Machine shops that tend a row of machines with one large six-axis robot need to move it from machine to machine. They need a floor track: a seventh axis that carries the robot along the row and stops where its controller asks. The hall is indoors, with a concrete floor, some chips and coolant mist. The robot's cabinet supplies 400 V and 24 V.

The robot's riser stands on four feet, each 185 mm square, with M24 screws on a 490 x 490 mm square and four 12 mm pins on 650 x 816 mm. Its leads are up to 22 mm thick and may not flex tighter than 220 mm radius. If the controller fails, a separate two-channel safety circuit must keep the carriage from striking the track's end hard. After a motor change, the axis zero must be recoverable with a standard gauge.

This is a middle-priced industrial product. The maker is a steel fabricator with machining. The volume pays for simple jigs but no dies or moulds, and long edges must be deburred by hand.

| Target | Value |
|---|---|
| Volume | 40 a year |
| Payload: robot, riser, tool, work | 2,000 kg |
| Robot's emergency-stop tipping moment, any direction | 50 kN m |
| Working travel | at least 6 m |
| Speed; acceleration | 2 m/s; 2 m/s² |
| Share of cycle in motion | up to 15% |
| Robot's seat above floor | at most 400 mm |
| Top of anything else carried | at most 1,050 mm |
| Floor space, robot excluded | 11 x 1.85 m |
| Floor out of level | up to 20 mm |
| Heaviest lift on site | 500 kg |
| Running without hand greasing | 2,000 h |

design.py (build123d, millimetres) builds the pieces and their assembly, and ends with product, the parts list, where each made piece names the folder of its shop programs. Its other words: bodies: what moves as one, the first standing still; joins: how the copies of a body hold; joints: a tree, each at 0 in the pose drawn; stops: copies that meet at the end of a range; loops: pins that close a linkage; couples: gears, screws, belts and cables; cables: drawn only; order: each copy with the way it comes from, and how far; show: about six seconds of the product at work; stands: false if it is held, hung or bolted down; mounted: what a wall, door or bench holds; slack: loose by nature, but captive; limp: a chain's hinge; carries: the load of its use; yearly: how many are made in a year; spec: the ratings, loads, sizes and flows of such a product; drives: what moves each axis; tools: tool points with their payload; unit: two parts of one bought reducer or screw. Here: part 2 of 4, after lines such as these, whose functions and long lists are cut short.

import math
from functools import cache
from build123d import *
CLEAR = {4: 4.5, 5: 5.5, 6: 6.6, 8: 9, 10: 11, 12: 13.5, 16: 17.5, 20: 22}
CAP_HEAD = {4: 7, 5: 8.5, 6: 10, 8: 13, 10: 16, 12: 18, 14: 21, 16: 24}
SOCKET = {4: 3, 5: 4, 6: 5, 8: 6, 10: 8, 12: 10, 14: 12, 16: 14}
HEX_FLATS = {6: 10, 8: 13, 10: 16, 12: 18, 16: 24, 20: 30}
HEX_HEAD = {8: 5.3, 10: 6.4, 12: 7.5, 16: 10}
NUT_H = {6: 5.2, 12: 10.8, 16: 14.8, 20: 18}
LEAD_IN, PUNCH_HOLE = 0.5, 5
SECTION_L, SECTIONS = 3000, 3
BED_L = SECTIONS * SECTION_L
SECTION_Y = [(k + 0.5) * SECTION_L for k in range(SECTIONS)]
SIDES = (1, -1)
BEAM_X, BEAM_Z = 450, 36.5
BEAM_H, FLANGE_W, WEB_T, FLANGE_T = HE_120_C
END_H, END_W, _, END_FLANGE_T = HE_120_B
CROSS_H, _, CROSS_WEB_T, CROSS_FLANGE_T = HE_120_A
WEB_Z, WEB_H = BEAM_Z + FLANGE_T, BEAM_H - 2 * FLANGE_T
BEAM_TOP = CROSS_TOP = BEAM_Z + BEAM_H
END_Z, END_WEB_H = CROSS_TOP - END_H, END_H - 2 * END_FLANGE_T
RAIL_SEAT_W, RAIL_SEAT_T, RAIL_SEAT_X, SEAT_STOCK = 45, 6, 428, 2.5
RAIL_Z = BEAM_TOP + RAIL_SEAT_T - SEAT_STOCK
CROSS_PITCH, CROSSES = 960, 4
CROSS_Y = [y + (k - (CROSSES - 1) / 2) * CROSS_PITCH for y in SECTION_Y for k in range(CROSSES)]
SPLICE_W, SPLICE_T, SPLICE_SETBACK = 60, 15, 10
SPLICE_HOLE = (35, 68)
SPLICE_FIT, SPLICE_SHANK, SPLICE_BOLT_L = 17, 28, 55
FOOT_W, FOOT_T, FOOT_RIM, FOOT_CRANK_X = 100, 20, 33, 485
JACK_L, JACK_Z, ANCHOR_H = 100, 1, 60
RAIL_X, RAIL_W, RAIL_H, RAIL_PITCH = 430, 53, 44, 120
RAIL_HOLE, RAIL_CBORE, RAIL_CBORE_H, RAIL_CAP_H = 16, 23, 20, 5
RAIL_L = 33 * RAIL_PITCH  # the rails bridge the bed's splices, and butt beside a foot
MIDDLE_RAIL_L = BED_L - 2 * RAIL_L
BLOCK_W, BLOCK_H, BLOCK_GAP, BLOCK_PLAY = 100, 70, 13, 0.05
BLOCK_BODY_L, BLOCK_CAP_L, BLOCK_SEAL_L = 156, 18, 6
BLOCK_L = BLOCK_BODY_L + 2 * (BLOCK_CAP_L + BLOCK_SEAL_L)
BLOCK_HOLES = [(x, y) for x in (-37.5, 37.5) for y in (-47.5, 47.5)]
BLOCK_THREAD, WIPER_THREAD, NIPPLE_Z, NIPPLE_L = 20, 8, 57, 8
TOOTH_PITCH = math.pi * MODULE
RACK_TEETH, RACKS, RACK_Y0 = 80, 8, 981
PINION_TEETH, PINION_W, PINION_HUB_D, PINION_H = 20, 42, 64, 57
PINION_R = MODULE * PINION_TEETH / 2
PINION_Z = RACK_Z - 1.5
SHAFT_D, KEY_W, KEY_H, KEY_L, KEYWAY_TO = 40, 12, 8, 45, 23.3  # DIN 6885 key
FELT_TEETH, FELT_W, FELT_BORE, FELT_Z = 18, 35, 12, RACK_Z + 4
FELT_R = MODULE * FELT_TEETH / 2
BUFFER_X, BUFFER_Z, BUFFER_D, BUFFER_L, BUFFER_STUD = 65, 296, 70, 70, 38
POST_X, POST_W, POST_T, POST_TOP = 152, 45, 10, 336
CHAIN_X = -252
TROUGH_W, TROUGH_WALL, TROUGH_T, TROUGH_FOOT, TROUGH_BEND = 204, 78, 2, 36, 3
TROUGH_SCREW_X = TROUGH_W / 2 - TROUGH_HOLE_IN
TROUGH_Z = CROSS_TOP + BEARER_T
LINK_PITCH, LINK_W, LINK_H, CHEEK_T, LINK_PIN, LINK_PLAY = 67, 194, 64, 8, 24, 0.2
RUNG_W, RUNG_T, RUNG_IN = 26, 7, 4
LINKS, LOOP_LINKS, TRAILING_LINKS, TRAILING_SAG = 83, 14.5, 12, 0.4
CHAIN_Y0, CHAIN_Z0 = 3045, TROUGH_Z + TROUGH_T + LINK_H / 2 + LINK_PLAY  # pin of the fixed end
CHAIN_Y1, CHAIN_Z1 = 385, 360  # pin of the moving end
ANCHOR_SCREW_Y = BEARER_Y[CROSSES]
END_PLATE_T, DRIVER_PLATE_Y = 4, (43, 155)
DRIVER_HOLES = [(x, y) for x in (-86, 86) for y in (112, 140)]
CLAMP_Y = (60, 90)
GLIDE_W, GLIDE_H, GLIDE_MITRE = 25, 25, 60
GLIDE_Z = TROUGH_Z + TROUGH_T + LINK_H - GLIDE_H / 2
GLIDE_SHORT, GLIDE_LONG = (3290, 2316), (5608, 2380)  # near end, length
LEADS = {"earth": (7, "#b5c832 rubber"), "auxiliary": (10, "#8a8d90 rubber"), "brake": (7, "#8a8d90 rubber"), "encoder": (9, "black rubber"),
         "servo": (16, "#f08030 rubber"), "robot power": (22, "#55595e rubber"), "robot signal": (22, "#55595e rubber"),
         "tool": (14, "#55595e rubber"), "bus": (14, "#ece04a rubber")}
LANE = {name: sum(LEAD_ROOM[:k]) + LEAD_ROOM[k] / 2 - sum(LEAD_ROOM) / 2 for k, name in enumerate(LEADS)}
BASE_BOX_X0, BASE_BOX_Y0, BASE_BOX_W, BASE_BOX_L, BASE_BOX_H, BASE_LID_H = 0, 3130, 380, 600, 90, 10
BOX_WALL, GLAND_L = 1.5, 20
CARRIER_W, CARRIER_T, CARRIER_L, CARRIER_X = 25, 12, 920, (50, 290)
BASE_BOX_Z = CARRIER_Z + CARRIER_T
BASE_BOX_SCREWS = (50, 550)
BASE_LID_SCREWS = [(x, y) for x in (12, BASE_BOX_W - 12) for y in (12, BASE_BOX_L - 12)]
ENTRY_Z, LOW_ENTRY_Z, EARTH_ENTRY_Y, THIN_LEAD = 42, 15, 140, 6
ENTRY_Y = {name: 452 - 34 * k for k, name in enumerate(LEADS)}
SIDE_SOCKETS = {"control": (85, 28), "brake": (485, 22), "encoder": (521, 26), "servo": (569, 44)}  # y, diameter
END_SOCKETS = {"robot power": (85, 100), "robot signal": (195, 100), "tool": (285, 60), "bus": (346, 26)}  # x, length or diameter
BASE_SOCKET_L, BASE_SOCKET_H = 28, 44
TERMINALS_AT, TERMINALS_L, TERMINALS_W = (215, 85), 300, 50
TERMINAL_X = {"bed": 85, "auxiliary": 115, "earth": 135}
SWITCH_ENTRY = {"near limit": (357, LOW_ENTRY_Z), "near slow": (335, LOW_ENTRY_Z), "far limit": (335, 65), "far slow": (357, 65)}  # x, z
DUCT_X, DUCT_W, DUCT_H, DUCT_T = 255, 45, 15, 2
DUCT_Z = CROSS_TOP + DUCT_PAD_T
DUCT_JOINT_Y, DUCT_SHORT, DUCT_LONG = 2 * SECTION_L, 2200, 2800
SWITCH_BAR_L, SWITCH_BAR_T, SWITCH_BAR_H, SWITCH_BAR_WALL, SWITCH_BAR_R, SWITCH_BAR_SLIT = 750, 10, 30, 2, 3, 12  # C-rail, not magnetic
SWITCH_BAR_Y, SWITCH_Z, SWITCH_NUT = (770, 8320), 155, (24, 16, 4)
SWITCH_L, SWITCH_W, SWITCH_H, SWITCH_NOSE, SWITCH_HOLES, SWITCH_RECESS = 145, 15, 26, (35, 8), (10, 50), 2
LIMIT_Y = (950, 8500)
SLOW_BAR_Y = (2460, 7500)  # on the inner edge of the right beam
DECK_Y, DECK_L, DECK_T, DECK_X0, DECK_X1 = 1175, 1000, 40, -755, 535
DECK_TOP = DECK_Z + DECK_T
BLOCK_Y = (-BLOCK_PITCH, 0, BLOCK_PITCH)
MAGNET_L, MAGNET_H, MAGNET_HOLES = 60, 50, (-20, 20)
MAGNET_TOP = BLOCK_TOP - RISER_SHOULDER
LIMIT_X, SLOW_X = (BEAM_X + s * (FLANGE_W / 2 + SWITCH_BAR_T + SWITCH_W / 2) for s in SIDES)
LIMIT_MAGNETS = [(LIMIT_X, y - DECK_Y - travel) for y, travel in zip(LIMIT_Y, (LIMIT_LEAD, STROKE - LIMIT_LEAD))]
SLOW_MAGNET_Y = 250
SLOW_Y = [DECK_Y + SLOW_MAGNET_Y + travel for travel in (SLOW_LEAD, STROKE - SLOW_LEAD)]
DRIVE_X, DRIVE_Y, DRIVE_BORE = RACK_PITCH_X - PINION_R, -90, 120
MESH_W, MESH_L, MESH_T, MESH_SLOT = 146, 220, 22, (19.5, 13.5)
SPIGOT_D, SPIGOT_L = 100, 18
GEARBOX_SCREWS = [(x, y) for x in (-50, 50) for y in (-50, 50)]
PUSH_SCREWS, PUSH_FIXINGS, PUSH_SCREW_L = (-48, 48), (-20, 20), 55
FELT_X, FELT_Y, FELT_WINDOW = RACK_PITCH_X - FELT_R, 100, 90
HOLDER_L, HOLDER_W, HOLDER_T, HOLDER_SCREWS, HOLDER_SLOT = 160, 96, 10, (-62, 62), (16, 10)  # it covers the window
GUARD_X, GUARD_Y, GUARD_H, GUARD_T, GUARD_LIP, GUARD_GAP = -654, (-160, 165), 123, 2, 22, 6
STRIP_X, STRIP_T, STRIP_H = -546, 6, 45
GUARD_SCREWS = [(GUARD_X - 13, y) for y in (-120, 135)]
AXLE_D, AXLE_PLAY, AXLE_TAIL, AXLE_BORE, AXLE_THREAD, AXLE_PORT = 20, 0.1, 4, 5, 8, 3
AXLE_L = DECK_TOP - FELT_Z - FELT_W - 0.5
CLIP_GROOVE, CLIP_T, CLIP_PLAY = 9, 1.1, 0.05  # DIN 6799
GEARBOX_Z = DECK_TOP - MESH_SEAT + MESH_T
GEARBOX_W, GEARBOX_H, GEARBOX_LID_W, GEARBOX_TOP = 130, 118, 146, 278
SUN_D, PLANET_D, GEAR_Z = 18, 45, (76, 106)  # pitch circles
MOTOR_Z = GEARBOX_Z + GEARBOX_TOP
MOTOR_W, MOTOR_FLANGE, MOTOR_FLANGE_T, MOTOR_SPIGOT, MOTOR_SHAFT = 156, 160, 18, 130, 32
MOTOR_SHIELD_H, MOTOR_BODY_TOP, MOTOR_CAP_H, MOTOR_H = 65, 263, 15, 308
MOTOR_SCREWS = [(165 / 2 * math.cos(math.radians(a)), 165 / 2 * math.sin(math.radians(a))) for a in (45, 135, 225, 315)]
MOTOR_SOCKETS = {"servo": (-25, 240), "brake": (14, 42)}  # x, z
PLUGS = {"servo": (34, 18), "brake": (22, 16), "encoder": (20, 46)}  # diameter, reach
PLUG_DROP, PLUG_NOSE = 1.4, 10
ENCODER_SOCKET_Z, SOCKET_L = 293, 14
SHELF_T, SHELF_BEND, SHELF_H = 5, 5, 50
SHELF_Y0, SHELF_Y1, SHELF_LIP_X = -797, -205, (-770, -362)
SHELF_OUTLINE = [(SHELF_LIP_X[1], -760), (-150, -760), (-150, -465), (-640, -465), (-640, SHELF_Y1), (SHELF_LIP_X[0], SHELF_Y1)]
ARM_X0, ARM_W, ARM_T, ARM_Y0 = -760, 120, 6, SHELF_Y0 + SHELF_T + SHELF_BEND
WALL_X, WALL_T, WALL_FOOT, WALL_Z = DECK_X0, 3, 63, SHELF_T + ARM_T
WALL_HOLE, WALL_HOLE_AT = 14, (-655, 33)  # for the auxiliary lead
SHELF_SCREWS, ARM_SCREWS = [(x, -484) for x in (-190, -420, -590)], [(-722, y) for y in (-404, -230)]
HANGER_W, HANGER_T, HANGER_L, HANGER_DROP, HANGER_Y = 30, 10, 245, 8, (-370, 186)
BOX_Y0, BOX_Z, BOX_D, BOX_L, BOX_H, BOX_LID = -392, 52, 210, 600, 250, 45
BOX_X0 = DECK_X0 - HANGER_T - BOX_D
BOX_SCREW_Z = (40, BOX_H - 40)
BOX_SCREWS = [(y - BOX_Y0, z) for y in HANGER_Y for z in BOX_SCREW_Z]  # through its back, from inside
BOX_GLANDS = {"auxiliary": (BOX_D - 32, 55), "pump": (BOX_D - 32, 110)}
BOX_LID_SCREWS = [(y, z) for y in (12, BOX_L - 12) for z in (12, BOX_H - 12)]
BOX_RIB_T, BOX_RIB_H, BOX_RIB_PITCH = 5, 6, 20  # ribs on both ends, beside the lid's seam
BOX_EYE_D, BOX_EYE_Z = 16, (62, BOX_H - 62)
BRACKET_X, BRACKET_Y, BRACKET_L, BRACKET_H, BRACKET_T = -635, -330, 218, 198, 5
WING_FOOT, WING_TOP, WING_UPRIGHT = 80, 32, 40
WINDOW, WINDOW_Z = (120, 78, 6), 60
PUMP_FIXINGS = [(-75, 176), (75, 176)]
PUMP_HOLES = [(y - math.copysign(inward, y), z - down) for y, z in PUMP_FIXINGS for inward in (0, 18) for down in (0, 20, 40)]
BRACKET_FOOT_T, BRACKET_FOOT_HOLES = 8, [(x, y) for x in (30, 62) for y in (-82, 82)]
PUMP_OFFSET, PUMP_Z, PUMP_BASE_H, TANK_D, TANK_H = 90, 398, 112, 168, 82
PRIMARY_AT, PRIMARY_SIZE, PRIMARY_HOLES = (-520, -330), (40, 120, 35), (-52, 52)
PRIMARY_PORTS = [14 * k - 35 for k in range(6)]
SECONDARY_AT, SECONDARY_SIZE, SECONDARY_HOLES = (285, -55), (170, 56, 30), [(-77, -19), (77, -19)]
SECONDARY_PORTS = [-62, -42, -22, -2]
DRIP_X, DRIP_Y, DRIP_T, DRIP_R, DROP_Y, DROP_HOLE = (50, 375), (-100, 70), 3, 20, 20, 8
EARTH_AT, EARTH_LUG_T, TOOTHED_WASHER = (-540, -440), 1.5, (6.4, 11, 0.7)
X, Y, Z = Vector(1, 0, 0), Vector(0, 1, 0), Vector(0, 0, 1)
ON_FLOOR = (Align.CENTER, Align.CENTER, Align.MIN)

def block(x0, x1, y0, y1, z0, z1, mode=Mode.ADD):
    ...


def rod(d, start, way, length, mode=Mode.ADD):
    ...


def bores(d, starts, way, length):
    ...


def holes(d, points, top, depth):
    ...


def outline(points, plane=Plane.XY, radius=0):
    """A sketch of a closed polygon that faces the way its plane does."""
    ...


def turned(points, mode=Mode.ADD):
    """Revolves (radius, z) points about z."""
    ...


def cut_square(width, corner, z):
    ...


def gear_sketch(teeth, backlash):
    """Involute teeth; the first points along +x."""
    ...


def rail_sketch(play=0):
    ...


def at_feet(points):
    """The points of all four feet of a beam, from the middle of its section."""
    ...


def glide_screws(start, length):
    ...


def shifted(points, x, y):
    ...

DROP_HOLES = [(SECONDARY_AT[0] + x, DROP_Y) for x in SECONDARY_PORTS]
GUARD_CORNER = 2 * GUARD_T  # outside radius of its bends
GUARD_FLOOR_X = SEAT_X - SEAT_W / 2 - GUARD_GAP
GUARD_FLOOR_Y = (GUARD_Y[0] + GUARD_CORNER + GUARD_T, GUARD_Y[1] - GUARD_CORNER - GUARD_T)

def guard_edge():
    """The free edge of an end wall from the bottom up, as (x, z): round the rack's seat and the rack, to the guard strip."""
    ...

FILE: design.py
def make_pinion_guard():
    """Hangs from the deck's underside, z = 0, round both pinions."""
    t, x, low, (y0, y1) = GUARD_T, GUARD_X, -GUARD_H, GUARD_Y
    with BuildPart() as guard:
        with BuildSketch() as plan:
            Polygon((x, y0), (-RAIL_X, y0), (-RAIL_X, y0 + t), (x + t, y0 + t), (x + t, y1 - t), (-RAIL_X, y1 - t), (-RAIL_X, y1), (x, y1), align=None)
            fillet(plan.vertices().group_by(Axis.X)[1], t)
            fillet(plan.vertices().group_by(Axis.X)[0], GUARD_CORNER)
        extrude(amount=low)
        extrude(outline([(x, -GUARD_CORNER), (x, low + GUARD_CORNER), *guard_edge()], Plane.XZ), DECK_L / 2, both=True, mode=Mode.INTERSECT)
        with BuildSketch(Plane.XZ.offset(-GUARD_FLOOR_Y[1])) as section:
            Polygon((x, low), (GUARD_FLOOR_X, low), (GUARD_FLOOR_X, low + t), (x + t, low + t), (x + t, 0), (x - GUARD_LIP, 0), (x - GUARD_LIP, -t), (x, -t), align=None)
            for corner, radius in (((x + t, low + t), t), ((x, -t), t), ((x, low), GUARD_CORNER), ((x + t, 0), GUARD_CORNER)):
                fillet(section.vertices().sort_by_distance(corner)[0], radius)
        extrude(amount=GUARD_FLOOR_Y[1] - GUARD_FLOOR_Y[0])
        holes(CLEAR[6], GUARD_SCREWS, 0, t)
    return guard.part


def make_guard_strip():
    """Closes the guard above the rack."""
    with BuildPart() as strip:
        block(STRIP_X, STRIP_X + STRIP_T, *GUARD_Y, -STRIP_H, 0)
    return strip.part


AXLE_CLIP_Z = FELT_Z - DECK_TOP
AXLE_END_Z = AXLE_CLIP_Z - AXLE_TAIL
AXLE_PORT_Z = -AXLE_L - 10
AXLE_FLATS, AXLE_FLAT_Z, AXLE_RELIEF = 17, (-25, -10), (9.4, 3)
AXLE_TOP = HOLDER_T + 8  # through the holder and its lock nut


def make_felt_axle():
    """Hangs from its shoulder at z = 0. Grease runs down the bore and out into the felt."""
    r, journal, neck = AXLE_D / 2, (FELT_BORE - AXLE_PLAY) / 2, AXLE_RELIEF[0] / 2
    groove_z = AXLE_CLIP_Z - CLIP_T - CLIP_PLAY
    top = AXLE_TOP
    with BuildPart() as axle:
        turned([(0, top), (5, top), (6, top - 1), (6, AXLE_RELIEF[1]), (neck, AXLE_RELIEF[1]), (neck, 0), (r, 0), (r, -AXLE_L),
                (journal, -AXLE_L), (journal, AXLE_CLIP_Z), (CLIP_GROOVE / 2, AXLE_CLIP_Z), (CLIP_GROOVE / 2, groove_z), (journal, groove_z),
                (journal, AXLE_END_Z + LEAD_IN), (journal - LEAD_IN, AXLE_END_Z), (0, AXLE_END_Z)])
        holes(AXLE_BORE, [(0, 0)], top, top - AXLE_END_Z)
        holes(6, [(0, 0)], top, AXLE_THREAD)
        bores(6, [(0, 0, AXLE_END_Z)], Z, AXLE_THREAD)
        bores(AXLE_PORT, [(-r, 0, AXLE_PORT_Z)], X, AXLE_D)
        for s in SIDES:
            block(s * AXLE_FLATS / 2, s * r, -r, r, *AXLE_FLAT_Z, Mode.SUBTRACT)
    return axle.part


SHELF_HOLES = {
    CLEAR[8]: SHELF_SCREWS + ARM_SCREWS,
    CLEAR[6]: shifted(DRIVER_HOLES, CHAIN_X, CHAIN_Y1 - DECK_Y),
}


def shelf_sketch(front):
    """The shelf seen from above, as far forward as y = front."""
    with BuildSketch() as sketch:
        Polygon((SHELF_LIP_X[0], front), (SHELF_LIP_X[1], front), *SHELF_OUTLINE, align=None)
        fillet(sketch.vertices().filter_by_position(Axis.Y, front + 1, DECK_L), 5)
        for d, points in SHELF_HOLES.items():
            with Locations(*points):
                Circle(d / 2, mode=Mode.SUBTRACT)
    return sketch.sketch


def make_shelf():
    """The tray's floor, which pulls the chain. Its front lip stands up beside the chain."""
    t, y0, y1 = SHELF_T, SHELF_Y0, ARM_Y0 + SHELF_T
    with BuildPart() as shelf:
        extrude(shelf_sketch(y1), t)
        with BuildSketch(Plane.YZ.offset(SHELF_LIP_X[0])) as lip:
            Polygon((y0, 0), (y1, 0), (y1, t), (y0 + t, t), (y0 + t, SHELF_H), (y0, SHELF_H), align=None)
            fillet(lip.vertices().sort_by_distance((y0 + t, t))[0], SHELF_BEND)
            fillet(lip.vertices().sort_by_distance((y0, 0))[0], SHELF_BEND + t)
        extrude(amount=SHELF_LIP_X[1] - SHELF_LIP_X[0])
    return shelf.part


def make_shelf_arm():
    """Stiffens the floor where it reaches out from the deck."""
    with BuildPart() as arm:
        block(ARM_X0, ARM_X0 + ARM_W, ARM_Y0, SHELF_Y1, SHELF_T, WALL_Z)
        holes(CLEAR[8], ARM_SCREWS, WALL_Z, ARM_T)
    return arm.part


def make_shelf_wall():
    """An angle along the tray's outer side."""
    x, z, t = WALL_X, WALL_Z, WALL_T
    with BuildPart() as wall:
        with BuildSketch(Plane.XZ.offset(-SHELF_Y1)) as section:
            Polygon((x, z), (x + WALL_FOOT, z), (x + WALL_FOOT, z + t), (x + t, z + t), (x + t, SHELF_H), (x, SHELF_H), align=None)
            fillet(section.vertices().sort_by_distance((x + t, z + t))[0], t)
            fillet(section.vertices().sort_by_distance((x, z))[0], 2 * t)
        extrude(amount=SHELF_Y1 - ARM_Y0)
        holes(CLEAR[8], ARM_SCREWS, z + t, t)
        bores(WALL_HOLE, [(x, *WALL_HOLE_AT)], X, t)
    return wall.part


def make_box_hanger():
    """It hangs from the deck's edge, x = 0; its z counts from the floor."""
    top = DECK_TOP - HANGER_DROP
    with BuildPart() as hanger:
        block(-HANGER_T, 0, -HANGER_W / 2, HANGER_W / 2, top - HANGER_L, top)
        bores(8, [(0, 0, BOX_Z + z) for z in BOX_SCREW_Z], -X, HANGER_T)
    return hanger.part


def make_pump_bracket():
    """The web's back lies on x = 0, and the wings point to +x."""
    t, h = BRACKET_T, BRACKET_L / 2
    with BuildPart() as bracket:
        with BuildSketch() as section:
            Polygon((0, -h), (WING_FOOT, -h), (WING_FOOT, t - h), (t, t - h), (t, h - t), (WING_FOOT, h - t), (WING_FOOT, h), (0, h), align=None)
            fillet(section.vertices().group_by(Axis.X)[1], t)
            fillet(section.vertices().group_by(Axis.X)[0], 2 * t)
        extrude(amount=BRACKET_H)
        extrude(outline([(WING_FOOT, WING_UPRIGHT), (WING_FOOT, BRACKET_H), (WING_TOP, BRACKET_H)], Plane.XZ), h, both=True, mode=Mode.SUBTRACT)
        with BuildSketch(Plane.YZ):
            with Locations((0, WINDOW_Z)):
                RectangleRounded(*WINDOW)
            with Locations(*PUMP_HOLES):
                Circle(CLEAR[8] / 2)
        extrude(amount=t, mode=Mode.SUBTRACT)
    return bracket.part


def make_bracket_foot():
    t, h, c = BRACKET_T, BRACKET_L / 2 - BRACKET_T, 6
    with BuildPart() as foot:
        extrude(outline([(t + c, -h), (WING_FOOT, -h), (WING_FOOT, h), (t + c, h), (t, h - c), (t, c - h)]), BRACKET_FOOT_T)
        holes(CLEAR[8], BRACKET_FOOT_HOLES, BRACKET_FOOT_T, BRACKET_FOOT_T)
    return foot.part


def make_distributor_plate():
    with BuildPart() as plate:
        block(*DRIP_X, *DRIP_Y, 0, DRIP_T)
        fillet(plate.edges().filter_by(Axis.Z), DRIP_R)
        holes(DROP_HOLE, DROP_HOLES, DRIP_T, DRIP_T)
        holes(CLEAR[6], shifted(SECONDARY_HOLES, *SECONDARY_AT), DRIP_T, DRIP_T)
    return plate.part


# ================================================================ bought: fasteners
def hexagon(flats, z0, z1, mode=Mode.ADD):
    r = flats / math.sqrt(3)
    extrude(outline([(r * math.cos(k * math.pi / 3), r * math.sin(k * math.pi / 3)) for k in range(6)], Plane.XY.offset(z0)), z1 - z0, mode=mode)


@cache
def cap_screw(size, length):
    with BuildPart() as screw:
        rod(size, (0, 0, 0), -Z, length)
        rod(CAP_HEAD[size], (0, 0, 0), Z, size)
        hexagon(SOCKET[size], size / 2, size, Mode.SUBTRACT)
    return screw.part


@cache
def button_screw(size, length):
    with BuildPart() as screw:
        turned([(0, -length), (size / 2, -length), (size / 2, 0), (0.875 * size, 0), (0.875 * size, 0.5), (0.4 * size, 0.55 * size), (0, 0.55 * size)])
        hexagon(SOCKET[size] - 1, 1, size, Mode.SUBTRACT)
    return screw.part


@cache
def hex_bolt(size, length):
    with BuildPart() as bolt:
        rod(size, (0, 0, 0), -Z, length)
        hexagon(HEX_FLATS[size], 0, HEX_HEAD[size])
    return bolt.part


@cache
def set_screw(size, length):
    with BuildPart() as screw:
        rod(size, (0, 0, 0), -Z, length)
        hexagon(size / 2, -size / 2, 0, Mode.SUBTRACT)
    return screw.part


def stud(size, length):
    with BuildPart() as body:
        rod(size, (0, 0, 0), -Z, length)
        chamfer(body.edges().filter_by(GeomType.CIRCLE), LEAD_IN)
    return body.part


@cache
def nut(size, thin=False):
    height = size / 2 if thin else NUT_H[size]
    with BuildPart() as body:
        hexagon(HEX_FLATS[size], 0, height)
        holes(size, [(0, 0)], height, height)
    return body.part


@cache
def ring(bore, outside, height):
    with BuildPart() as body:
        Cylinder(outside / 2, height, align=ON_FLOOR)
        holes(bore, [(0, 0)], height, height)
    return body.part


@cache
def dowel(d, length):
    with BuildPart() as pin:
        Cylinder(d / 2, length, align=ON_FLOOR)
        chamfer(pin.edges().filter_by(GeomType.CIRCLE), d / 10)
    return pin.part


def make_floor_anchor():
    """What stands above the slab."""
    with BuildPart() as anchor:
        rod(20, (0, 0, 0), Z, ANCHOR_H)
        rod(50, (0, 0, FOOT_T), Z, 4)
        hexagon(HEX_FLATS[20], FOOT_T + 4, FOOT_T + 34)
    return anchor.part


def make_splice_bolt():
    with BuildPart() as bolt:
        rod(16, (0, 0, 0), -Z, SPLICE_BOLT_L)
        rod(SPLICE_FIT, (0, 0, 0), -Z, SPLICE_SHANK)
        hexagon(HEX_FLATS[16], 0, HEX_HEAD[16])
    return bolt.part


def make_switch_nut():
    with BuildPart() as body:
        Box(*SWITCH_NUT, align=ON_FLOOR)
        bores(5, [(0, 0, 0)], Z, SWITCH_NUT[2])
    return body.part


def make_key():
    with BuildPart() as key:
        with BuildSketch(Plane.YZ):
            SlotOverall(KEY_L, KEY_W, rotation=90)
        extrude(amount=KEY_H)
    return key.part


def make_felt_clip():
    with BuildPart() as clip:
        Cylinder(18.5 / 2, CLIP_T, align=ON_FLOOR)
        holes(CLIP_GROOVE, [(0, 0)], CLIP_T, CLIP_T)
        block(0, 10, -3.8, 3.8, 0, CLIP_T, Mode.SUBTRACT)
    return clip.part


def make_earth_lug():
    with BuildPart() as lug:
        Cylinder(7, EARTH_LUG_T, align=ON_FLOOR)
        block(0, 14, -4, 4, 0, EARTH_LUG_T)
        block(12, 28, -4.5, 4.5, 0, 9)
        holes(6.4, [(0, 0)], EARTH_LUG_T, EARTH_LUG_T)
    return lug.part


# ================================================================ bought: guides and buffers
def guide_rail(length):
    with BuildPart() as rail:
        extrude(rail_sketch(), length / 2, both=True)
        with Locations((0, 0, RAIL_H)), GridLocations(0, RAIL_PITCH, 1, length // RAIL_PITCH):
            CounterBoreHole(RAIL_HOLE / 2, RAIL_CBORE / 2, RAIL_CBORE_H)
    return rail.part


def make_guide_rail():
    return guide_rail(RAIL_L)


def make_middle_rail():
    return guide_rail(MIDDLE_RAIL_L)


def make_rail_cap():
    with BuildPart() as cap:
        Cylinder(RAIL_CBORE / 2, RAIL_CAP_H, align=ON_FLOOR)
    return cap.part


def wiper_screws(end):
    return [(s * 39, end * BLOCK_BODY_L / 2, 40) for s in SIDES]


def make_guide_block():
    """Its origin is under the rail, like those of its end caps and seals."""
    with BuildPart() as body:
        block(-BLOCK_W / 2, BLOCK_W / 2, -BLOCK_BODY_L / 2, BLOCK_BODY_L / 2, BLOCK_GAP, BLOCK_H)
        chamfer(body.edges().filter_by(Axis.Y).group_by(Axis.Z)[-1], 1)
        extrude(rail_sketch(BLOCK_PLAY), BLOCK_L, both=True, mode=Mode.SUBTRACT)
        holes(12, BLOCK_HOLES, BLOCK_H, BLOCK_THREAD)
        for s in SIDES:
            bores(5, wiper_screws(s), Y * -s, WIPER_THREAD + 2)
    return body.part


def make_block_end_cap():
    y = BLOCK_BODY_L / 2
    with BuildPart() as cap:
        block(1 - BLOCK_W / 2, BLOCK_W / 2 - 1, y, y + BLOCK_CAP_L, BLOCK_GAP, BLOCK_H - 1)
        extrude(rail_sketch(0.5), BLOCK_L, both=True, mode=Mode.SUBTRACT)
        bores(5.2, wiper_screws(1), Y, BLOCK_CAP_L)
    return cap.part


def make_block_wiper():
    y = BLOCK_L / 2
    with BuildPart() as seal:
        block(1 - BLOCK_W / 2, BLOCK_W / 2 - 1, y - BLOCK_SEAL_L, y, BLOCK_GAP, BLOCK_H - 1)
        extrude(rail_sketch(0.1), BLOCK_L, both=True, mode=Mode.SUBTRACT)
        rod(10, (0, y, NIPPLE_Z), Y, NIPPLE_L)
        for x, _, z in wiper_screws(1):  # its captive screws
            rod(8.5, (x, y, z), Y, 2)
            rod(5, (x, y, z), -Y, BLOCK_SEAL_L + BLOCK_CAP_L + WIPER_THREAD)
    return seal.part


def make_buffer():
    with BuildPart() as buffer:
        Cylinder(BUFFER_D / 2, BUFFER_L, align=ON_FLOOR)
        fillet(buffer.edges().sort_by(Axis.Z)[-1], 10)
        rod(12, (0, 0, 0), -Z, BUFFER_STUD)
    return buffer.part


# ================================================================ bought: energy chain
OUTER_CHEEK = (LINK_W / 2 - CHEEK_T, LINK_W / 2)
INNER_CHEEK = (LINK_W / 2 - 2 * CHEEK_T, LINK_W / 2 - CHEEK_T - LINK_PLAY)
PIN_L = 5


def link_pins(y):
    """The inner cheeks' round ends, with the pins that the next link snaps over."""
    for s in SIDES:
        rod(LINK_H, (s * INNER_CHEEK[0], y, 0), X * s, INNER_CHEEK[1] - INNER_CHEEK[0])
        rod(LINK_PIN, (s * INNER_CHEEK[1], y, 0), X * s, PIN_L)


def link_eyes():
    """The outer cheeks' round ends, with their blind eyes."""
    for s in SIDES:
        rod(LINK_H, (s * OUTER_CHEEK[0], 0, 0), X * s, CHEEK_T)
        bores(LINK_PIN + LINK_PLAY, [(s * OUTER_CHEEK[0], 0, 0)], X * s, PIN_L)


def make_chain_link():
    """Its eyes lie on the x axis, its pins one pitch along y."""
    h, horn, room = LINK_H / 2, 12, LINK_H + 1
    with BuildPart() as link:
        for s in SIDES:
            block(s * INNER_CHEEK[0], s * OUTER_CHEEK[1], horn, LINK_PITCH - horn, -h, h)
            block(s * OUTER_CHEEK[0], s * OUTER_CHEEK[1], 0, horn, -h, h)
            block(s * INNER_CHEEK[0], s * INNER_CHEEK[1], LINK_PITCH - horn, LINK_PITCH, -h, h)
            bores(room, [(s * OUTER_CHEEK[0], 0, 0)], X * -s, CHEEK_T)
            bores(room, [(s * INNER_CHEEK[1], LINK_PITCH, 0)], X * s, 2 * CHEEK_T)
        link_eyes()
        link_pins(LINK_PITCH)
        for s in SIDES:
            z = (s * (h - RUNG_IN - RUNG_T), s * (h - RUNG_IN))
            block(0.5 - INNER_CHEEK[0], INNER_CHEEK[0] - 0.5, (LINK_PITCH - RUNG_W) / 2, (LINK_PITCH + RUNG_W) / 2, *z)
            block(-INNER_CHEEK[0], INNER_CHEEK[0], LINK_PITCH / 2 - 5, (LINK_PITCH + RUNG_W) / 2, *z)
    return link.part


ANCHOR_FLOOR = TROUGH_Z + TROUGH_T - CHAIN_Z0


def make_chain_anchor():
    floor, y = ANCHOR_FLOOR, ANCHOR_SCREW_Y - CHAIN_Y0
    with BuildPart() as anchor:
        for s in SIDES:
            block(s * INNER_CHEEK[0], s * INNER_CHEEK[1], 0, CLAMP_Y[1], floor, LINK_H / 2)
        link_pins(0)
        block(-INNER_CHEEK[0], INNER_CHEEK[0], y - 20, CLAMP_Y[1], floor, floor + END_PLATE_T)
        holes(CLEAR[6], [(s * TROUGH_SCREW_X, y) for s in SIDES], floor + END_PLATE_T, END_PLATE_T)
    return anchor.part


DRIVER_FLOOR = DECK_TOP + SHELF_T - CHAIN_Z1


def make_chain_driver():
    with BuildPart() as driver:
        for s in SIDES:
            block(s * OUTER_CHEEK[0], s * OUTER_CHEEK[1], 0, CLAMP_Y[1], DRIVER_FLOOR, 18)
        link_eyes()
        block(-LINK_W / 2, LINK_W / 2, *DRIVER_PLATE_Y, DRIVER_FLOOR, DRIVER_FLOOR + END_PLATE_T)
        holes(CLEAR[6], DRIVER_HOLES, DRIVER_FLOOR + END_PLATE_T, END_PLATE_T)
    return driver.part


def cable_jaws(floor):
    block(-78, 78, *CLAMP_Y, floor + END_PLATE_T, 18)
    for name, (d, _) in LEADS.items():
        bores(d, [(LANE[name], CLAMP_Y[0], 0)], Y, CLAMP_Y[1] - CLAMP_Y[0])


def make_fixed_strain_relief():
    """Low enough for the upper run to glide over it"""
    with BuildPart() as clamp:
        cable_jaws(ANCHOR_FLOOR)
    return clamp.part


def make_strain_relief():
    with BuildPart() as clamp:
        cable_jaws(DRIVER_FLOOR)
        for x in range(-60, 61, 24):
            block(x - 9, x + 9, CLAMP_Y[0] + 4, CLAMP_Y[1] - 4, 18, 42)
            rod(10, (x, sum(CLAMP_Y) / 2, 42), Z, 14)
    return clamp.part


# ================================================================ bought: gearbox, from its mounting face
OUTPUT_BEARING, OUTPUT_BEARING_Z = (50, 65, 80, 20), (-62, 20)  # bore, race, outside, width
NOSE_Z, NOSE_D = -74, 94
SHOULDER_Z = PINION_Z + PINION_H - GEARBOX_Z
SHAFT_END_Z = SHOULDER_Z - PINION_H + 1
KEY_X, KEY_Z = SHAFT_D / 2 - 5, SHOULDER_Z - PINION_H / 2
PLANET_PLACES = [Rot(0, 0, a) * Pos((SUN_D + PLANET_D) / 2, 0, GEAR_Z[0]) for a in (0, 120, 240)]
PLANET_PIN, HUB_SCREW, HUB_HOLE, HUB_CAP_X = 20, (7, 22, GEARBOX_TOP - 50), 14, 34

def make_gearbox_housing():
    seat, annulus, width = OUTPUT_BEARING[2] / 2, SUN_D / 2 + PLANET_D, OUTPUT_BEARING[3]
    low, high = OUTPUT_BEARING_Z
    with BuildPart() as housing:
        extrude(cut_square(GEARBOX_W, 5, 0), GEARBOX_H)
        turned([(0, 0), (SPIGOT_D / 2 - 0.02, 0), (SPIGOT_D / 2 - 0.02, 3 - SPIGOT_L), (NOSE_D / 2, -SPIGOT_L), (NOSE_D / 2, NOSE_Z), (0, NOSE_Z)])
        turned([(0, NOSE_Z), (seat, NOSE_Z), (seat, low + width), (seat - 4, low + width), (seat - 4, high), (seat, high), (seat, 50),
                (annulus, 50), (annulus, GEARBOX_H), (0, GEARBOX_H)], Mode.SUBTRACT)
        bores(10, [(x, y, 0) for x, y in GEARBOX_SCREWS], Z, 22)
        for z in (16, 52):  # oil plugs
            rod(12, (GEARBOX_W / 2, 20, z), X, 3)
    return housing.part


def make_gearbox_adapter():
    z0, corner = GEARBOX_H, GEARBOX_LID_W / 2 - 10
    with BuildPart() as adapter:
        extrude(cut_square(GEARBOX_LID_W, 4, z0), 12)
        loft([cut_square(134, 24, z0 + 12), cut_square(98, 18, z0 + 58)])
        extrude(cut_square(104, 14, z0 + 58), 22)
        rod(100, (0, 0, z0 + 80), Z, GEARBOX_TOP - z0 - 80)
        loft([cut_square(110, 30, GEARBOX_TOP - 42), cut_square(MOTOR_FLANGE, 14, GEARBOX_TOP - 26)])
        extrude(cut_square(MOTOR_FLANGE, 14, GEARBOX_TOP - 26), 26)
        for sx in SIDES:
            for sy in SIDES:  # heads of the gearbox's own screws
                rod(15, (sx * corner, sy * corner, z0 + 12), Z, 10)
                rod(10, (sx * 41, sy * 41, z0 + 80), Z, 7)
        turned([(0, z0), (20, z0), (20, z0 + 40), (26, z0 + 40), (26, z0 + 70), (36, z0 + 70), (36, GEARBOX_TOP - 6),
                (MOTOR_SPIGOT / 2, GEARBOX_TOP - 6), (MOTOR_SPIGOT / 2, GEARBOX_TOP), (0, GEARBOX_TOP)], Mode.SUBTRACT)
        holes(10, MOTOR_SCREWS, GEARBOX_TOP, 22)
        bores(HUB_HOLE, [HUB_SCREW], X, 60)  # for the key of the clamp hub
    return adapter.part


def make_output_shaft():
    """The shaft and planet carrier in one."""
    r = OUTPUT_BEARING[0] / 2
    top = OUTPUT_BEARING_Z[1] + OUTPUT_BEARING[3]
    with BuildPart() as shaft:
        turned([(0, SHAFT_END_Z), (SHAFT_D / 2 - 1, SHAFT_END_Z), (SHAFT_D / 2, SHAFT_END_Z + 1), (SHAFT_D / 2, SHOULDER_Z), (r, SHOULDER_Z),
                (r, top), (r + 5, top), (r + 5, 56), (48, 56), (48, GEAR_Z[0]), (0, GEAR_Z[0])])
        for place in PLANET_PLACES:
            rod(PLANET_PIN, place.position, Z, GEAR_Z[1] - GEAR_Z[0] + 3)
        with BuildSketch(Plane.YZ.offset(KEY_X)):
            with Locations((0, KEY_Z)):
                SlotOverall(KEY_L, KEY_W, rotation=90)
        extrude(amount=KEY_H, mode=Mode.SUBTRACT)
        bores(12, [(0, 0, SHAFT_END_Z)], Z, 30)
    return shaft.part


INPUT_BEARING, INPUT_BEARING_Z = (25, 38, 52, 15), GEARBOX_H + 40
MOTOR_SHAFT_L = 58


def make_sun_shaft():
    """The sun wheel, with the clamp hub for the motor's shaft."""
    r, top, floor = INPUT_BEARING[0] / 2, GEARBOX_TOP - 14, GEARBOX_TOP - MOTOR_SHAFT_L - 2
    shoulder = INPUT_BEARING_Z + INPUT_BEARING[3]
    with BuildPart() as shaft:
        turned([(0, GEAR_Z[0] + 1), (SUN_D / 2, GEAR_Z[0] + 1), (SUN_D / 2, GEARBOX_H), (r, GEARBOX_H), (r, shoulder), (r + 3, shoulder),
                (r + 3, floor - 12), (29, floor - 12), (29, top), (MOTOR_SHAFT / 2, top), (MOTOR_SHAFT / 2, floor), (0, floor)])
        block(-1, 1, 0, 30, floor, top, Mode.SUBTRACT)
        bores(11, [HUB_SCREW], X, 30)
        bores(CLEAR[6], [HUB_SCREW], -X, HUB_SCREW[0])
        bores(6, [HUB_SCREW], -X, 40)
    return shaft.part


# ================================================================ bought: servo motor, from its flange face
FRONT_BEARING, FRONT_BEARING_Z = (35, 53, 72, 17), 4
REAR_BEARING, REAR_BEARING_Z = (30, 46, 62, 16), 238
STATOR, STATOR_Z = (86, 140, 140), 80  # bore, outside, length
BRAKE, BRAKE_Z, BRAKE_DISC, BRAKE_GAP = (44, 124, 26), 28, (40, 116, 6), 0.3
ENCODER, ENCODER_DISC, ENCODER_Z = (56, 68, 20), (10, 46, 1.5), MOTOR_BODY_TOP


def motor_socket(name):
    (x, z), d = MOTOR_SOCKETS[name], PLUGS[name][0]
    rod(d, (x, 6 - MOTOR_W / 2, z), -Y, SOCKET_L + 6)
    bores(d - 6, [(x, -MOTOR_W / 2 - SOCKET_L, z)], Y, PLUG_NOSE)


def make_motor_flange():
    with BuildPart() as shield:
        extrude(cut_square(MOTOR_FLANGE, 14, 0), MOTOR_FLANGE_T)
        extrude(cut_square(MOTOR_FLANGE + 4, 46, MOTOR_FLANGE_T), MOTOR_SHIELD_H - MOTOR_FLANGE_T)
        rod(MOTOR_SPIGOT - 0.04, (0, 0, 0), -Z, 4)
        motor_socket("brake")
        turned([(0, -4), (19, -4), (19, 2), (31, 2), (31, FRONT_BEARING_Z), (36, FRONT_BEARING_Z), (36, BRAKE_Z), (BRAKE[1] / 2, BRAKE_Z),
                (BRAKE[1] / 2, MOTOR_SHIELD_H), (0, MOTOR_SHIELD_H)], Mode.SUBTRACT)
        holes(CLEAR[10], MOTOR_SCREWS, MOTOR_FLANGE_T, MOTOR_FLANGE_T)
        holes(20, MOTOR_SCREWS, MOTOR_SHIELD_H, MOTOR_SHIELD_H - MOTOR_FLANGE_T)
    return shield.part


def make_motor_housing():
    top = REAR_BEARING_Z + REAR_BEARING[3]
    with BuildPart() as housing:
        extrude(cut_square(MOTOR_W, 52, MOTOR_SHIELD_H), MOTOR_BODY_TOP - MOTOR_SHIELD_H)
        block(-46, -4, -MOTOR_W / 2 - 2, -55, 219, 261)
        motor_socket("servo")
        rod(16, (MOTOR_W / 2, 16, MOTOR_BODY_TOP - 10), X, 14)  # boss for a lifting eye
        turned([(0, MOTOR_SHIELD_H), (STATOR[1] / 2, MOTOR_SHIELD_H), (STATOR[1] / 2, 234), (31, 234), (31, top), (26, top),
                (26, MOTOR_BODY_TOP), (0, MOTOR_BODY_TOP)], Mode.SUBTRACT)
    return housing.part


def make_motor_rotor():
    front, rear, core = FRONT_BEARING[0] / 2, REAR_BEARING[0] / 2, STATOR[0] / 2 - 1
    shoulder, end = FRONT_BEARING_Z + FRONT_BEARING[3], STATOR_Z + STATOR[2]
    with BuildPart() as rotor:
        turned([(0, -MOTOR_SHAFT_L), (MOTOR_SHAFT / 2 - 1, -MOTOR_SHAFT_L), (MOTOR_SHAFT / 2, 1 - MOTOR_SHAFT_L), (MOTOR_SHAFT / 2, 0), (front, 0),
                (front, shoulder), (20, shoulder), (20, STATOR_Z + 10), (core, STATOR_Z + 10), (core, end - 10), (18, end - 10),
                (18, REAR_BEARING_Z), (rear, REAR_BEARING_Z), (rear, ENCODER_Z - 4), (5, ENCODER_Z - 4), (5, ENCODER_Z + 16), (0, ENCODER_Z + 16)])
    return rotor.part


def make_encoder_board():
    with BuildPart() as board:
        Cylinder(33, 1.6, align=ON_FLOOR)
        block(12, 22, -5, 5, -4, 0)  # read head
        block(-10, 10, -10, 10, 1.6, 3.6)
    return board.part


def make_encoder_cap():
    z0, z1 = MOTOR_BODY_TOP, MOTOR_BODY_TOP + MOTOR_CAP_H
    with BuildPart() as cap:
        extrude(cut_square(MOTOR_W + 2, 50, z0), MOTOR_CAP_H)
        chamfer(cap.edges().group_by(Axis.Z)[-1], 4)
        turned([(0, z1), (48, z1), (42, MOTOR_H - 4), (38, MOTOR_H), (0, MOTOR_H)])
        block(-18, 18, -50, 0, z1, MOTOR_H - 2)
        with Locations((0, 0, z1)), PolarLocations(60, 4, 45):  # heads of its own screws
            Cylinder(4, 3, align=ON_FLOOR)
        rod(PLUGS["encoder"][0], (0, -50, ENCODER_SOCKET_Z), -Y, SOCKET_L)
        bores(PLUGS["encoder"][0] - 6, [(0, -50 - SOCKET_L, ENCODER_SOCKET_Z)], Y, PLUG_NOSE)
        bores(72, [(0, 0, z0)], Z, MOTOR_H - z0 - 5)
    return cap.part


def angle_plug(d, reach):
    """It meets its socket at the origin and stands out to -y; the cable leaves downward."""
    with BuildPart() as plug:
        rod(d, (0, 0, 0), -Y, reach + d / 2)
        rod(d - 4, (0, -reach, 0), -Z, PLUG_DROP * d)
        rod(d - 6, (0, 0, 0), Y, PLUG_NOSE)
    return plug.part


# ================================================================ bought: lubrication
def make_felt_pinion():
    with BuildPart() as felt:
        extrude(gear_sketch(FELT_TEETH, 0.3), FELT_W)
        holes(FELT_BORE, [(0, 0)], FELT_W, FELT_W)
    return felt.part


def make_grease_fitting():
    with BuildPart() as fitting:
        rod(6, (0, 0, 0), -Z, 5)
        hexagon(10, 0, FITTING_L)
        holes(2.5, [(0, 0)], FITTING_L, FITTING_L + 5)
    return fitting.part


def grommet(lead, hole, sheet):
    """Keeps a lead or grease line off the edge of its hole"""
    bore, neck = lead / 2 + 0.25, hole / 2
    with BuildPart() as body:
        turned([(bore, -sheet), (neck, -sheet), (neck, 0), (neck + 2, 0), (neck + 2, 2), (bore, 2)])
    return body.part


PUMP_SCREWS = [(y, DECK_TOP + z - PUMP_Z) for y, z in PUMP_FIXINGS]
PUMP_OUTLET_Z, PUMP_PLUG, COLLAR_H = 14, (-72, -51, -4), 14


def make_grease_pump():
    """Its origin is under the reservoir's axis."""
    with BuildPart() as pump:
        turned([(0, 0), (58, 0), (62, 4), (62, 57), (80, 71), (80, PUMP_BASE_H), (0, PUMP_BASE_H)])
        block(0, PUMP_OFFSET, -55, 55, 32, PUMP_BASE_H)
        block(PUMP_OFFSET - 20, PUMP_OFFSET, -88, 88, PUMP_BASE_H - 24, PUMP_BASE_H)
        rod(22, (50, 0, PUMP_OUTLET_Z), X, 32)  # pump element
        rod(18, (36, -36, 47), Vector(1, -1, 0), 28)  # filling nipple
        block(PUMP_PLUG[0] - 14, -30, PUMP_PLUG[1] - 14, PUMP_PLUG[1] + 14, 32, 62)  # socket
        bores(8, [(PUMP_OFFSET, y, z) for y, z in PUMP_SCREWS], -X, 18)
    return pump.part


def make_pump_collar():
    with BuildPart() as collar:
        turned([(0, 0), (80, 0), (83, 4), (83, COLLAR_H), (0, COLLAR_H)])
    return collar.part


def make_pump_reservoir():
    with BuildPart() as tank:
        Cylinder(TANK_D / 2, TANK_H, align=ON_FLOOR)
        fillet(tank.edges().sort_by(Axis.Z)[-1], 6)
        rod(16, (0, 0, TANK_H), Z, 3)
        bores(TANK_D - 8, [(0, 0, 0)], Z, TANK_H - 5)
    return tank.part


def make_pump_plug():
    with BuildPart() as plug:
        Box(26, 26, 36, align=ON_FLOOR)
        fillet(plug.edges().filter_by(Axis.Z), 4)
    return plug.part


PRIMARY_PORT_Z, FITTING_L = 20, 14


def make_primary_distributor():
    w, _, h = PRIMARY_SIZE
    with BuildPart() as body:
        Box(*PRIMARY_SIZE, align=ON_FLOOR)
        rod(14, (0, 0, h), Z, FITTING_L)
        for y in PRIMARY_PORTS:
            rod(10, (w / 2, y, PRIMARY_PORT_Z), X, FITTING_L)
        holes(CLEAR[6], [(0, y) for y in PRIMARY_HOLES], h, h)
    return body.part


SECONDARY_INLET = (86, 0, 44)


def make_secondary_distributor():
    h = SECONDARY_SIZE[2]
    with BuildPart() as body:
        Box(*SECONDARY_SIZE, align=ON_FLOOR)
        block(16, 66, -22, 22, h, h + 30)
        chamfer(body.edges().group_by(Axis.Z)[-1], 8)
        rod(16, SECONDARY_INLET, -X, 24)
        for x in SECONDARY_PORTS:
            rod(13, (x, 10, h), Z, 2 * FITTING_L)
            rod(13, (x, -14, h), Z, 6)  # plugs of the cross-ported outlets
        holes(CLEAR[6], SECONDARY_HOLES, h, h)
    return body.part


def make_hose_coupling():
    with BuildPart() as body:
        Box(20, 20, 22, align=ON_FLOOR)
        chamfer(body.edges().group_by(Axis.Z)[-1], 3)
        rod(8, (0, 0, 0), -Z, 12)
    return body.part


# ================================================================ bought: boxes, switches, plugs
def gland(d, start, way):
    rod(d + 10, start, way, GLAND_L)
    bores(d, [Vector(start) - way * BOX_WALL], way, GLAND_L + BOX_WALL)


def entry_z(name):
    """The leads for the terminals pass under the others."""
    return LOW_ENTRY_Z if name in TERMINAL_X else ENTRY_Z


def round_socket(d, start, way):
    rod(d, start, way, BASE_SOCKET_L)
    bores(d - 6, [Vector(start) + way * BASE_SOCKET_L], -way, BASE_SOCKET_L / 2)


def oblong_socket(x, length):
    a, b, mouth, rim = length / 2, BASE_SOCKET_H / 2, BASE_BOX_L + BASE_SOCKET_L, 6
    block(x - a, x + a, BASE_BOX_L, mouth, ENTRY_Z - b, ENTRY_Z + b)
    block(x - a + rim, x + a - rim, mouth - BASE_SOCKET_L / 2, mouth, ENTRY_Z - b + rim, ENTRY_Z + b - rim, Mode.SUBTRACT)


def make_base_box():
    """Its origin is the near left corner of its floor."""
    t = BOX_WALL
    with BuildPart() as box:
        block(0, BASE_BOX_W, 0, BASE_BOX_L, 0, BASE_BOX_H)
        block(t, BASE_BOX_W - t, t, BASE_BOX_L - t, t, BASE_BOX_H, Mode.SUBTRACT)
        for x, y in BASE_LID_SCREWS:
            block(x - 11, x + 11, y - 11, y + 11, BASE_BOX_H - 12, BASE_BOX_H)
        holes(6, BASE_LID_SCREWS, BASE_BOX_H, 12)
        holes(CLEAR[6], [(x, y) for x in CARRIER_X for y in BASE_BOX_SCREWS], t, t)
        for name, (d, _) in LEADS.items():
            gland(d, (0, ENTRY_Y[name], entry_z(name)), -X)
        for x, z in SWITCH_ENTRY.values():
            gland(THIN_LEAD, (x, BASE_BOX_L, z), Y)
        gland(LEADS["earth"][0], (0, EARTH_ENTRY_Y, ENTRY_Z), -X)
        for y, d in SIDE_SOCKETS.values():
            round_socket(d, (0, y, ENTRY_Z), -X)
        for name, (x, size) in END_SOCKETS.items():
            if name == "bus":
                round_socket(size, (x, BASE_BOX_L, ENTRY_Z), Y)
            else:
                oblong_socket(x, size)
    return box.part


def lid(width, length, height, screws):
    """A shallow pan, open at z = 0, with a pillar for each screw."""
    t = BOX_WALL
    with BuildPart() as pan:
        block(0, width, 0, length, 0, height)
        fillet(pan.edges().group_by(Axis.Z)[-1], 2)
        block(t, width - t, t, length - t, 0, height - t, Mode.SUBTRACT)
        for x, y in screws:
            rod(18, (x, y, 0), Z, height - t)
        holes(CLEAR[6], screws, height, height)
        holes(13, screws, height, height - 4)
    return pan.part


def make_base_lid():
    return lid(BASE_BOX_W, BASE_BOX_L, BASE_LID_H, BASE_LID_SCREWS)


def box_ribs(*places):
    """Upright ribs at these x on both ends of the terminal box, tied by short level ones."""
    for y in (-BOX_RIB_H, BOX_L):
        for x in places:
            block(x, x + BOX_RIB_T, y, y + BOX_RIB_H, 0, BOX_H)
        for z in (BOX_RIB_T / 2, *BOX_EYE_Z, BOX_H - BOX_RIB_T / 2):
            block(places[0], places[-1], y, y + BOX_RIB_H, z - BOX_RIB_T / 2, z + BOX_RIB_T / 2)


def make_terminal_lid():
    """It has the box's origin. A rim stands up along its top, and each end has two eyes."""
    pan = Rot(0, -90, 0) * lid(BOX_H, BOX_L, BOX_LID, [(z, y) for y, z in BOX_LID_SCREWS])
    ribs = [k * BOX_RIB_PITCH - BOX_LID for k in range(3)]
    with BuildPart() as cover:
        add(pan)
        block(-BOX_LID, BOX_RIB_T - BOX_LID, -BOX_RIB_H, BOX_L + BOX_RIB_H, BOX_H - BOX_RIB_T / 2, BOX_H + BOX_RIB_T / 2)
        box_ribs(*ribs)
        for y, way in ((0, -Y), (BOX_L, Y)):
            eyes = [(ribs[1] + BOX_RIB_T / 2, y, z) for z in BOX_EYE_Z]
            for eye in eyes:
                rod(BOX_EYE_D, eye, way, BOX_RIB_H)
            bores(BOX_EYE_D / 2, eyes, way, BOX_RIB_H)
    return cover.part


def terminal_strip(length):
    """Terminals on a 35 mm top-hat rail, along y."""
    w = TERMINALS_W / 2
    with BuildPart() as strip:
        Box(35, length + 20, 7.5, align=ON_FLOOR)
        extrude(outline([(-w, 7.5), (w, 7.5), (w, 54), (12, 62), (-12, 62), (-w, 54)], Plane.XZ), length / 2, both=True)
    return strip.part


def make_terminal_box():
    """Its origin is the lower near corner of its open side."""
    t = BOX_WALL
    with BuildPart() as box:
        block(0, BOX_D, 0, BOX_L, 0, BOX_H)
        block(0, BOX_D - t, t, BOX_L - t, t, BOX_H - t, Mode.SUBTRACT)
        for y, z in BOX_LID_SCREWS:
            block(0, 12, y - 11, y + 11, z - 11, z + 11)
        bores(6, [(0, y, z) for y, z in BOX_LID_SCREWS], X, 12)
        box_ribs(0, BOX_RIB_PITCH)
        bores(CLEAR[8], [(BOX_D, y, z) for y, z in BOX_SCREWS], -X, t)
        for (x, y), d in zip(BOX_GLANDS.values(), (LEADS["auxiliary"][0], THIN_LEAD)):
            gland(d, (x, y, BOX_H), Z)
    return box.part


def make_limit_switch():
    """Its tapered nose points to -y, and its lead leaves the other end."""
    end, h, (nose, taper) = SWITCH_L / 2, SWITCH_H / 2, SWITCH_NOSE
    side = [(-end, h - taper), (nose - end, h), (end, h)]
    with BuildPart() as switch:
        extrude(outline(side + [(y, -z) for y, z in side[::-1]], Plane.YZ), SWITCH_W)
        chamfer(switch.edges().group_by(Axis.X)[-1], 2)
        bores(CLEAR[5], [(0, y, 0) for y in SWITCH_HOLES], X, SWITCH_W)
        bores(10, [(SWITCH_W, y, 0) for y in SWITCH_HOLES], -X, SWITCH_RECESS)
    return switch.part


def make_switch_magnet():
    with BuildPart() as magnet:
        Box(SWITCH_W, MAGNET_L, MAGNET_H, align=ON_FLOOR)
        holes(CLEAR[6], [(0, y) for y in MAGNET_HOLES], MAGNET_H, MAGNET_H)
    return magnet.part


HOOD_H, HOOD_W, HOOD_GLAND = 72, 44, 24


def hood(length, cable):
    """The cable enters at the origin, and the insert faces +x."""
    x0, x1, h = HOOD_GLAND, HOOD_GLAND + HOOD_H, length / 2
    with BuildPart() as body:
        extrude(outline([(x0, 10 - h), (x0 + 30, -h), (x1, -h), (x1, h), (x0 + 30, h), (x0, h - 10)], Plane.XZ, 4), HOOD_W / 2, both=True)
        rod(cable + 14, (0, 0, 0), X, HOOD_GLAND)
        block(x1, x1 + 12, -16, 16, 8 - h, h - 8)
        block(x1 + 4, x1 + 12, -13, 13, 11 - h, h - 11, Mode.SUBTRACT)
        for s in SIDES:  # pegs for the locking levers
            rod(7, (x1 - 10, -HOOD_W / 2 - 5, s * (h - 18)), Y, HOOD_W + 10)
    return body.part


def make_bus_plug():
    with BuildPart() as plug:
        turned([(0, 0), (9, 0), (12, -14), (12, -36), (14, -36), (14, -52), (0, -52)])
    return plug.part


# ================================================================ the chain's lie
def chain_bends(lying, slope):
    """The angle at each pin, with so many links lying in the trough and the upper run leaving the loop downward at slope."""
    def in_loop(k):
        return min(max(k + 1 - lying, 0), LOOP_LINKS) - min(max(k - lying, 0), LOOP_LINKS)
    return [-(180 + slope) / LOOP_LINKS * in_loop(k) + TRAILING_SAG * (k >= LINKS - TRAILING_LINKS) for k in range(LINKS)]


def chain_pins(bends):
    """(y, z, heading) of each link's eyes, and at last of the moving end."""
    y, z, heading, pins = CHAIN_Y0, CHAIN_Z0, 180, []
    for bend in bends:
        heading += bend
        pins.append((y, z, heading))
        y, z = y + LINK_PITCH * math.cos(math.radians(heading)), z + LINK_PITCH * math.sin(math.radians(heading))
    return pins + [(y, z, heading)]


def zero_of(rising, low, high):
    for _ in range(40):
        middle = (low + high) / 2
        low, high = (low, middle) if rising(middle) > 0 else (middle, high)
    return low


def chain_lie(lying):
    """The bends that bring the moving end to the driver's height."""
    return chain_bends(lying, zero_of(lambda slope: CHAIN_Z1 - chain_pins(chain_bends(lying, slope))[-1][1], 0, 40))


def travel_of(bends):
    return chain_pins(bends)[-1][0] - CHAIN_Y1


def lying_at(travel):
    return zero_of(lambda lying: travel - travel_of(chain_lie(lying)), 0, LINKS - LOOP_LINKS - TRAILING_LINKS)


BENDS = chain_lie(lying_at(0))
PINS = chain_pins(BENDS)


# ================================================================ places
def at(x, y, z, way=Z):
    """A place whose z points the given way."""
    return Pos(x, y, z) * {(0, 0, 1): Rot(), (0, 0, -1): Rot(180, 0, 0), (0, -1, 0): Rot(90, 0, 0), (0, 1, 0): Rot(-90, 0, 0),
                           (1, 0, 0): Rot(0, 90, 0), (-1, 0, 0): Rot(0, -90, 0)}[tuple(way)]


def handed(side):
    """What stands on the left, or at the far end, is the right or near piece turned round."""
    return Rot(0, 0, 0 if side > 0 else 180)


UPRIGHT = Rot(90, 0, 0)  # a plate's y points up, and its thickness to -y
BEAMS = [Pos(0, y, 0) * handed(s) for y in SECTION_Y for s in SIDES]
ENDS = [Pos(0, 0, 0), Pos(0, BED_L, 0) * handed(-1)]
SPLICES = [(s * (BEAM_X + WEB_T / 2 + SPLICE_HOLE[0]), k * SECTION_L, WEB_Z + SPLICE_HOLE[1]) for k in range(1, SECTIONS) for s in SIDES]
SPLICE_LUG_Y = [min(max(y + e * (SECTION_L - SPLICE_T) / 2, SPLICE_SETBACK + SPLICE_T / 2), BED_L - SPLICE_SETBACK - SPLICE_T / 2)
                for y in SECTION_Y for e in (-1, 1)]
DUCTS = [Pos(DUCT_X, DUCT_JOINT_Y, DUCT_Z) * Rot(0, 0, turn) for turn in (-90, 90)]
GLIDE_X = TROUGH_W / 2 - TROUGH_T - GLIDE_W / 2
BASE_BOX = Pos(BASE_BOX_X0, BASE_BOX_Y0, BASE_BOX_Z)
BED_EARTH = Pos(DUCT_X, CROSS_Y[CROSSES], DUCT_Z) * handed(-1)
POST = Pos(POST_X, END_W, 0)
CARRIAGE = Pos(0, DECK_Y, 0)
ON_DECK = Pos(0, DECK_Y, DECK_TOP)
BLOCKS = [CARRIAGE * Pos(s * RAIL_X, y, RAIL_Z) for s in SIDES for y in BLOCK_Y]
GEARBOX = CARRIAGE * Pos(DRIVE_X, DRIVE_Y, GEARBOX_Z)
OUTPUT = GEARBOX * Rot(0, 0, math.degrees((RACK_Y0 - DECK_Y - DRIVE_Y) % TOOTH_PITCH / PINION_R))  # a tooth stands in a gap of the rack
MOTOR = CARRIAGE * Pos(DRIVE_X, DRIVE_Y, MOTOR_Z)
FELT = CARRIAGE * Pos(FELT_X, FELT_Y, 0)
FELT_TURN = Rot(0, 0, math.degrees((RACK_Y0 - DECK_Y - FELT_Y) % TOOTH_PITCH / FELT_R))
BRACKET = ON_DECK * Pos(BRACKET_X, BRACKET_Y, 0)
PUMP = CARRIAGE * Pos(BRACKET_X - PUMP_OFFSET, BRACKET_Y, PUMP_Z)
BOX = CARRIAGE * Pos(BOX_X0, BOX_Y0, BOX_Z)
WALL_GROMMET = ON_DECK * at(WALL_X + WALL_T, *WALL_HOLE_AT, X)
DRIVER = Pos(CHAIN_X, CHAIN_Y1, CHAIN_Z1)
PRIMARY = ON_DECK * Pos(*PRIMARY_AT, 0)
SECONDARY = ON_DECK * Pos(*SECONDARY_AT, DRIP_T)
PLUG_AT = {name: MOTOR * Pos(x, -MOTOR_W / 2 - SOCKET_L, z) for name, (x, z) in MOTOR_SOCKETS.items()}
PLUG_AT["encoder"] = MOTOR * Pos(0, -50 - SOCKET_L, ENCODER_SOCKET_Z)
# The robot's leads hang over the front of the deck until a robot is fitted.
HOOD_AT = {"robot power": Pos(212, 292, 278), "robot signal": Pos(228, 168, 278) * Rot(0, 25, 0), "tool": Pos(92, 122, 378)}
BUS_PLUG_AT = Pos(165, 360, 250)


def copies(name, piece):
    return [place * piece for place in PLACES[name]]


def inner_ring(bearing):
    return ring(bearing[0], bearing[1] - 0.1, bearing[3])


def outer_ring(bearing):
    return ring(*bearing[1:])


def on(base, points, z=0, way=Z):
    return [base * at(x, y, z, way) for x, y in points]


def on_feet(points, z=0, way=Z):
    return [place for beam in BEAMS for place in on(beam, at_feet(points), z, way)]


TROUGH_SCREW_Z = TROUGH_Z + TROUGH_T
SWITCH_BARS = [Pos(BEAM_X, y, SWITCH_Z) * handed(s) * Pos(FLANGE_W / 2, 0, 0) for s, bars in zip(SIDES, (SWITCH_BAR_Y, SLOW_BAR_Y)) for y in bars]
SWITCHES = {f"{end} {job}": Pos(BEAM_X, y, SWITCH_Z) * handed(s) * Pos(FLANGE_W / 2 + SWITCH_BAR_T, 0, 0)
            for job, s, places in (("limit", 1, LIMIT_Y), ("slow", -1, SLOW_Y)) for end, y in zip(("near", "far"), places)}
MAGNETS = on(CARRIAGE, LIMIT_MAGNETS + [(SLOW_X, SLOW_MAGNET_Y)], MAGNET_TOP - MAGNET_H)
GLIDE_SCREWS = [at(CHAIN_X + s * TROUGH_W / 2, bar[0] + y, GLIDE_Z, X * s) for s in SIDES for bar in (GLIDE_SHORT, GLIDE_LONG) for y in glide_screws(*bar)]
PUSH_TIPS = [(DRIVE_X - MESH_W / 2, DRIVE_Y + y) for y in PUSH_SCREWS]
CHAIN_LINKS = [Pos(CHAIN_X, y, z) * Rot(heading, 0, 0) for y, z, heading in PINS[:-1]]

FRAME_PLACES = {
    "Beam": [beam * Pos(BEAM_X, 0, BEAM_Z) for beam in BEAMS],
    "Rail seat": [beam * Pos(RAIL_SEAT_X, 0, BEAM_TOP) for beam in BEAMS],
    "Rail shoulder": [beam * Pos(RAIL_X + RAIL_W / 2, 0, BEAM_TOP) for beam in BEAMS],
    "Cross member": [Pos(0, y, CROSS_TOP - CROSS_H) for y in CROSS_Y[1:-1]],
    "End beam": [end * Pos(0, 0, END_Z) for end in ENDS],
    "Web plate": [Pos(0, y, WEB_Z) * handed(s) * Pos(WEB_T / 2 - BEAM_X, 0, 0) * UPRIGHT for y in CROSS_Y for s in SIDES],
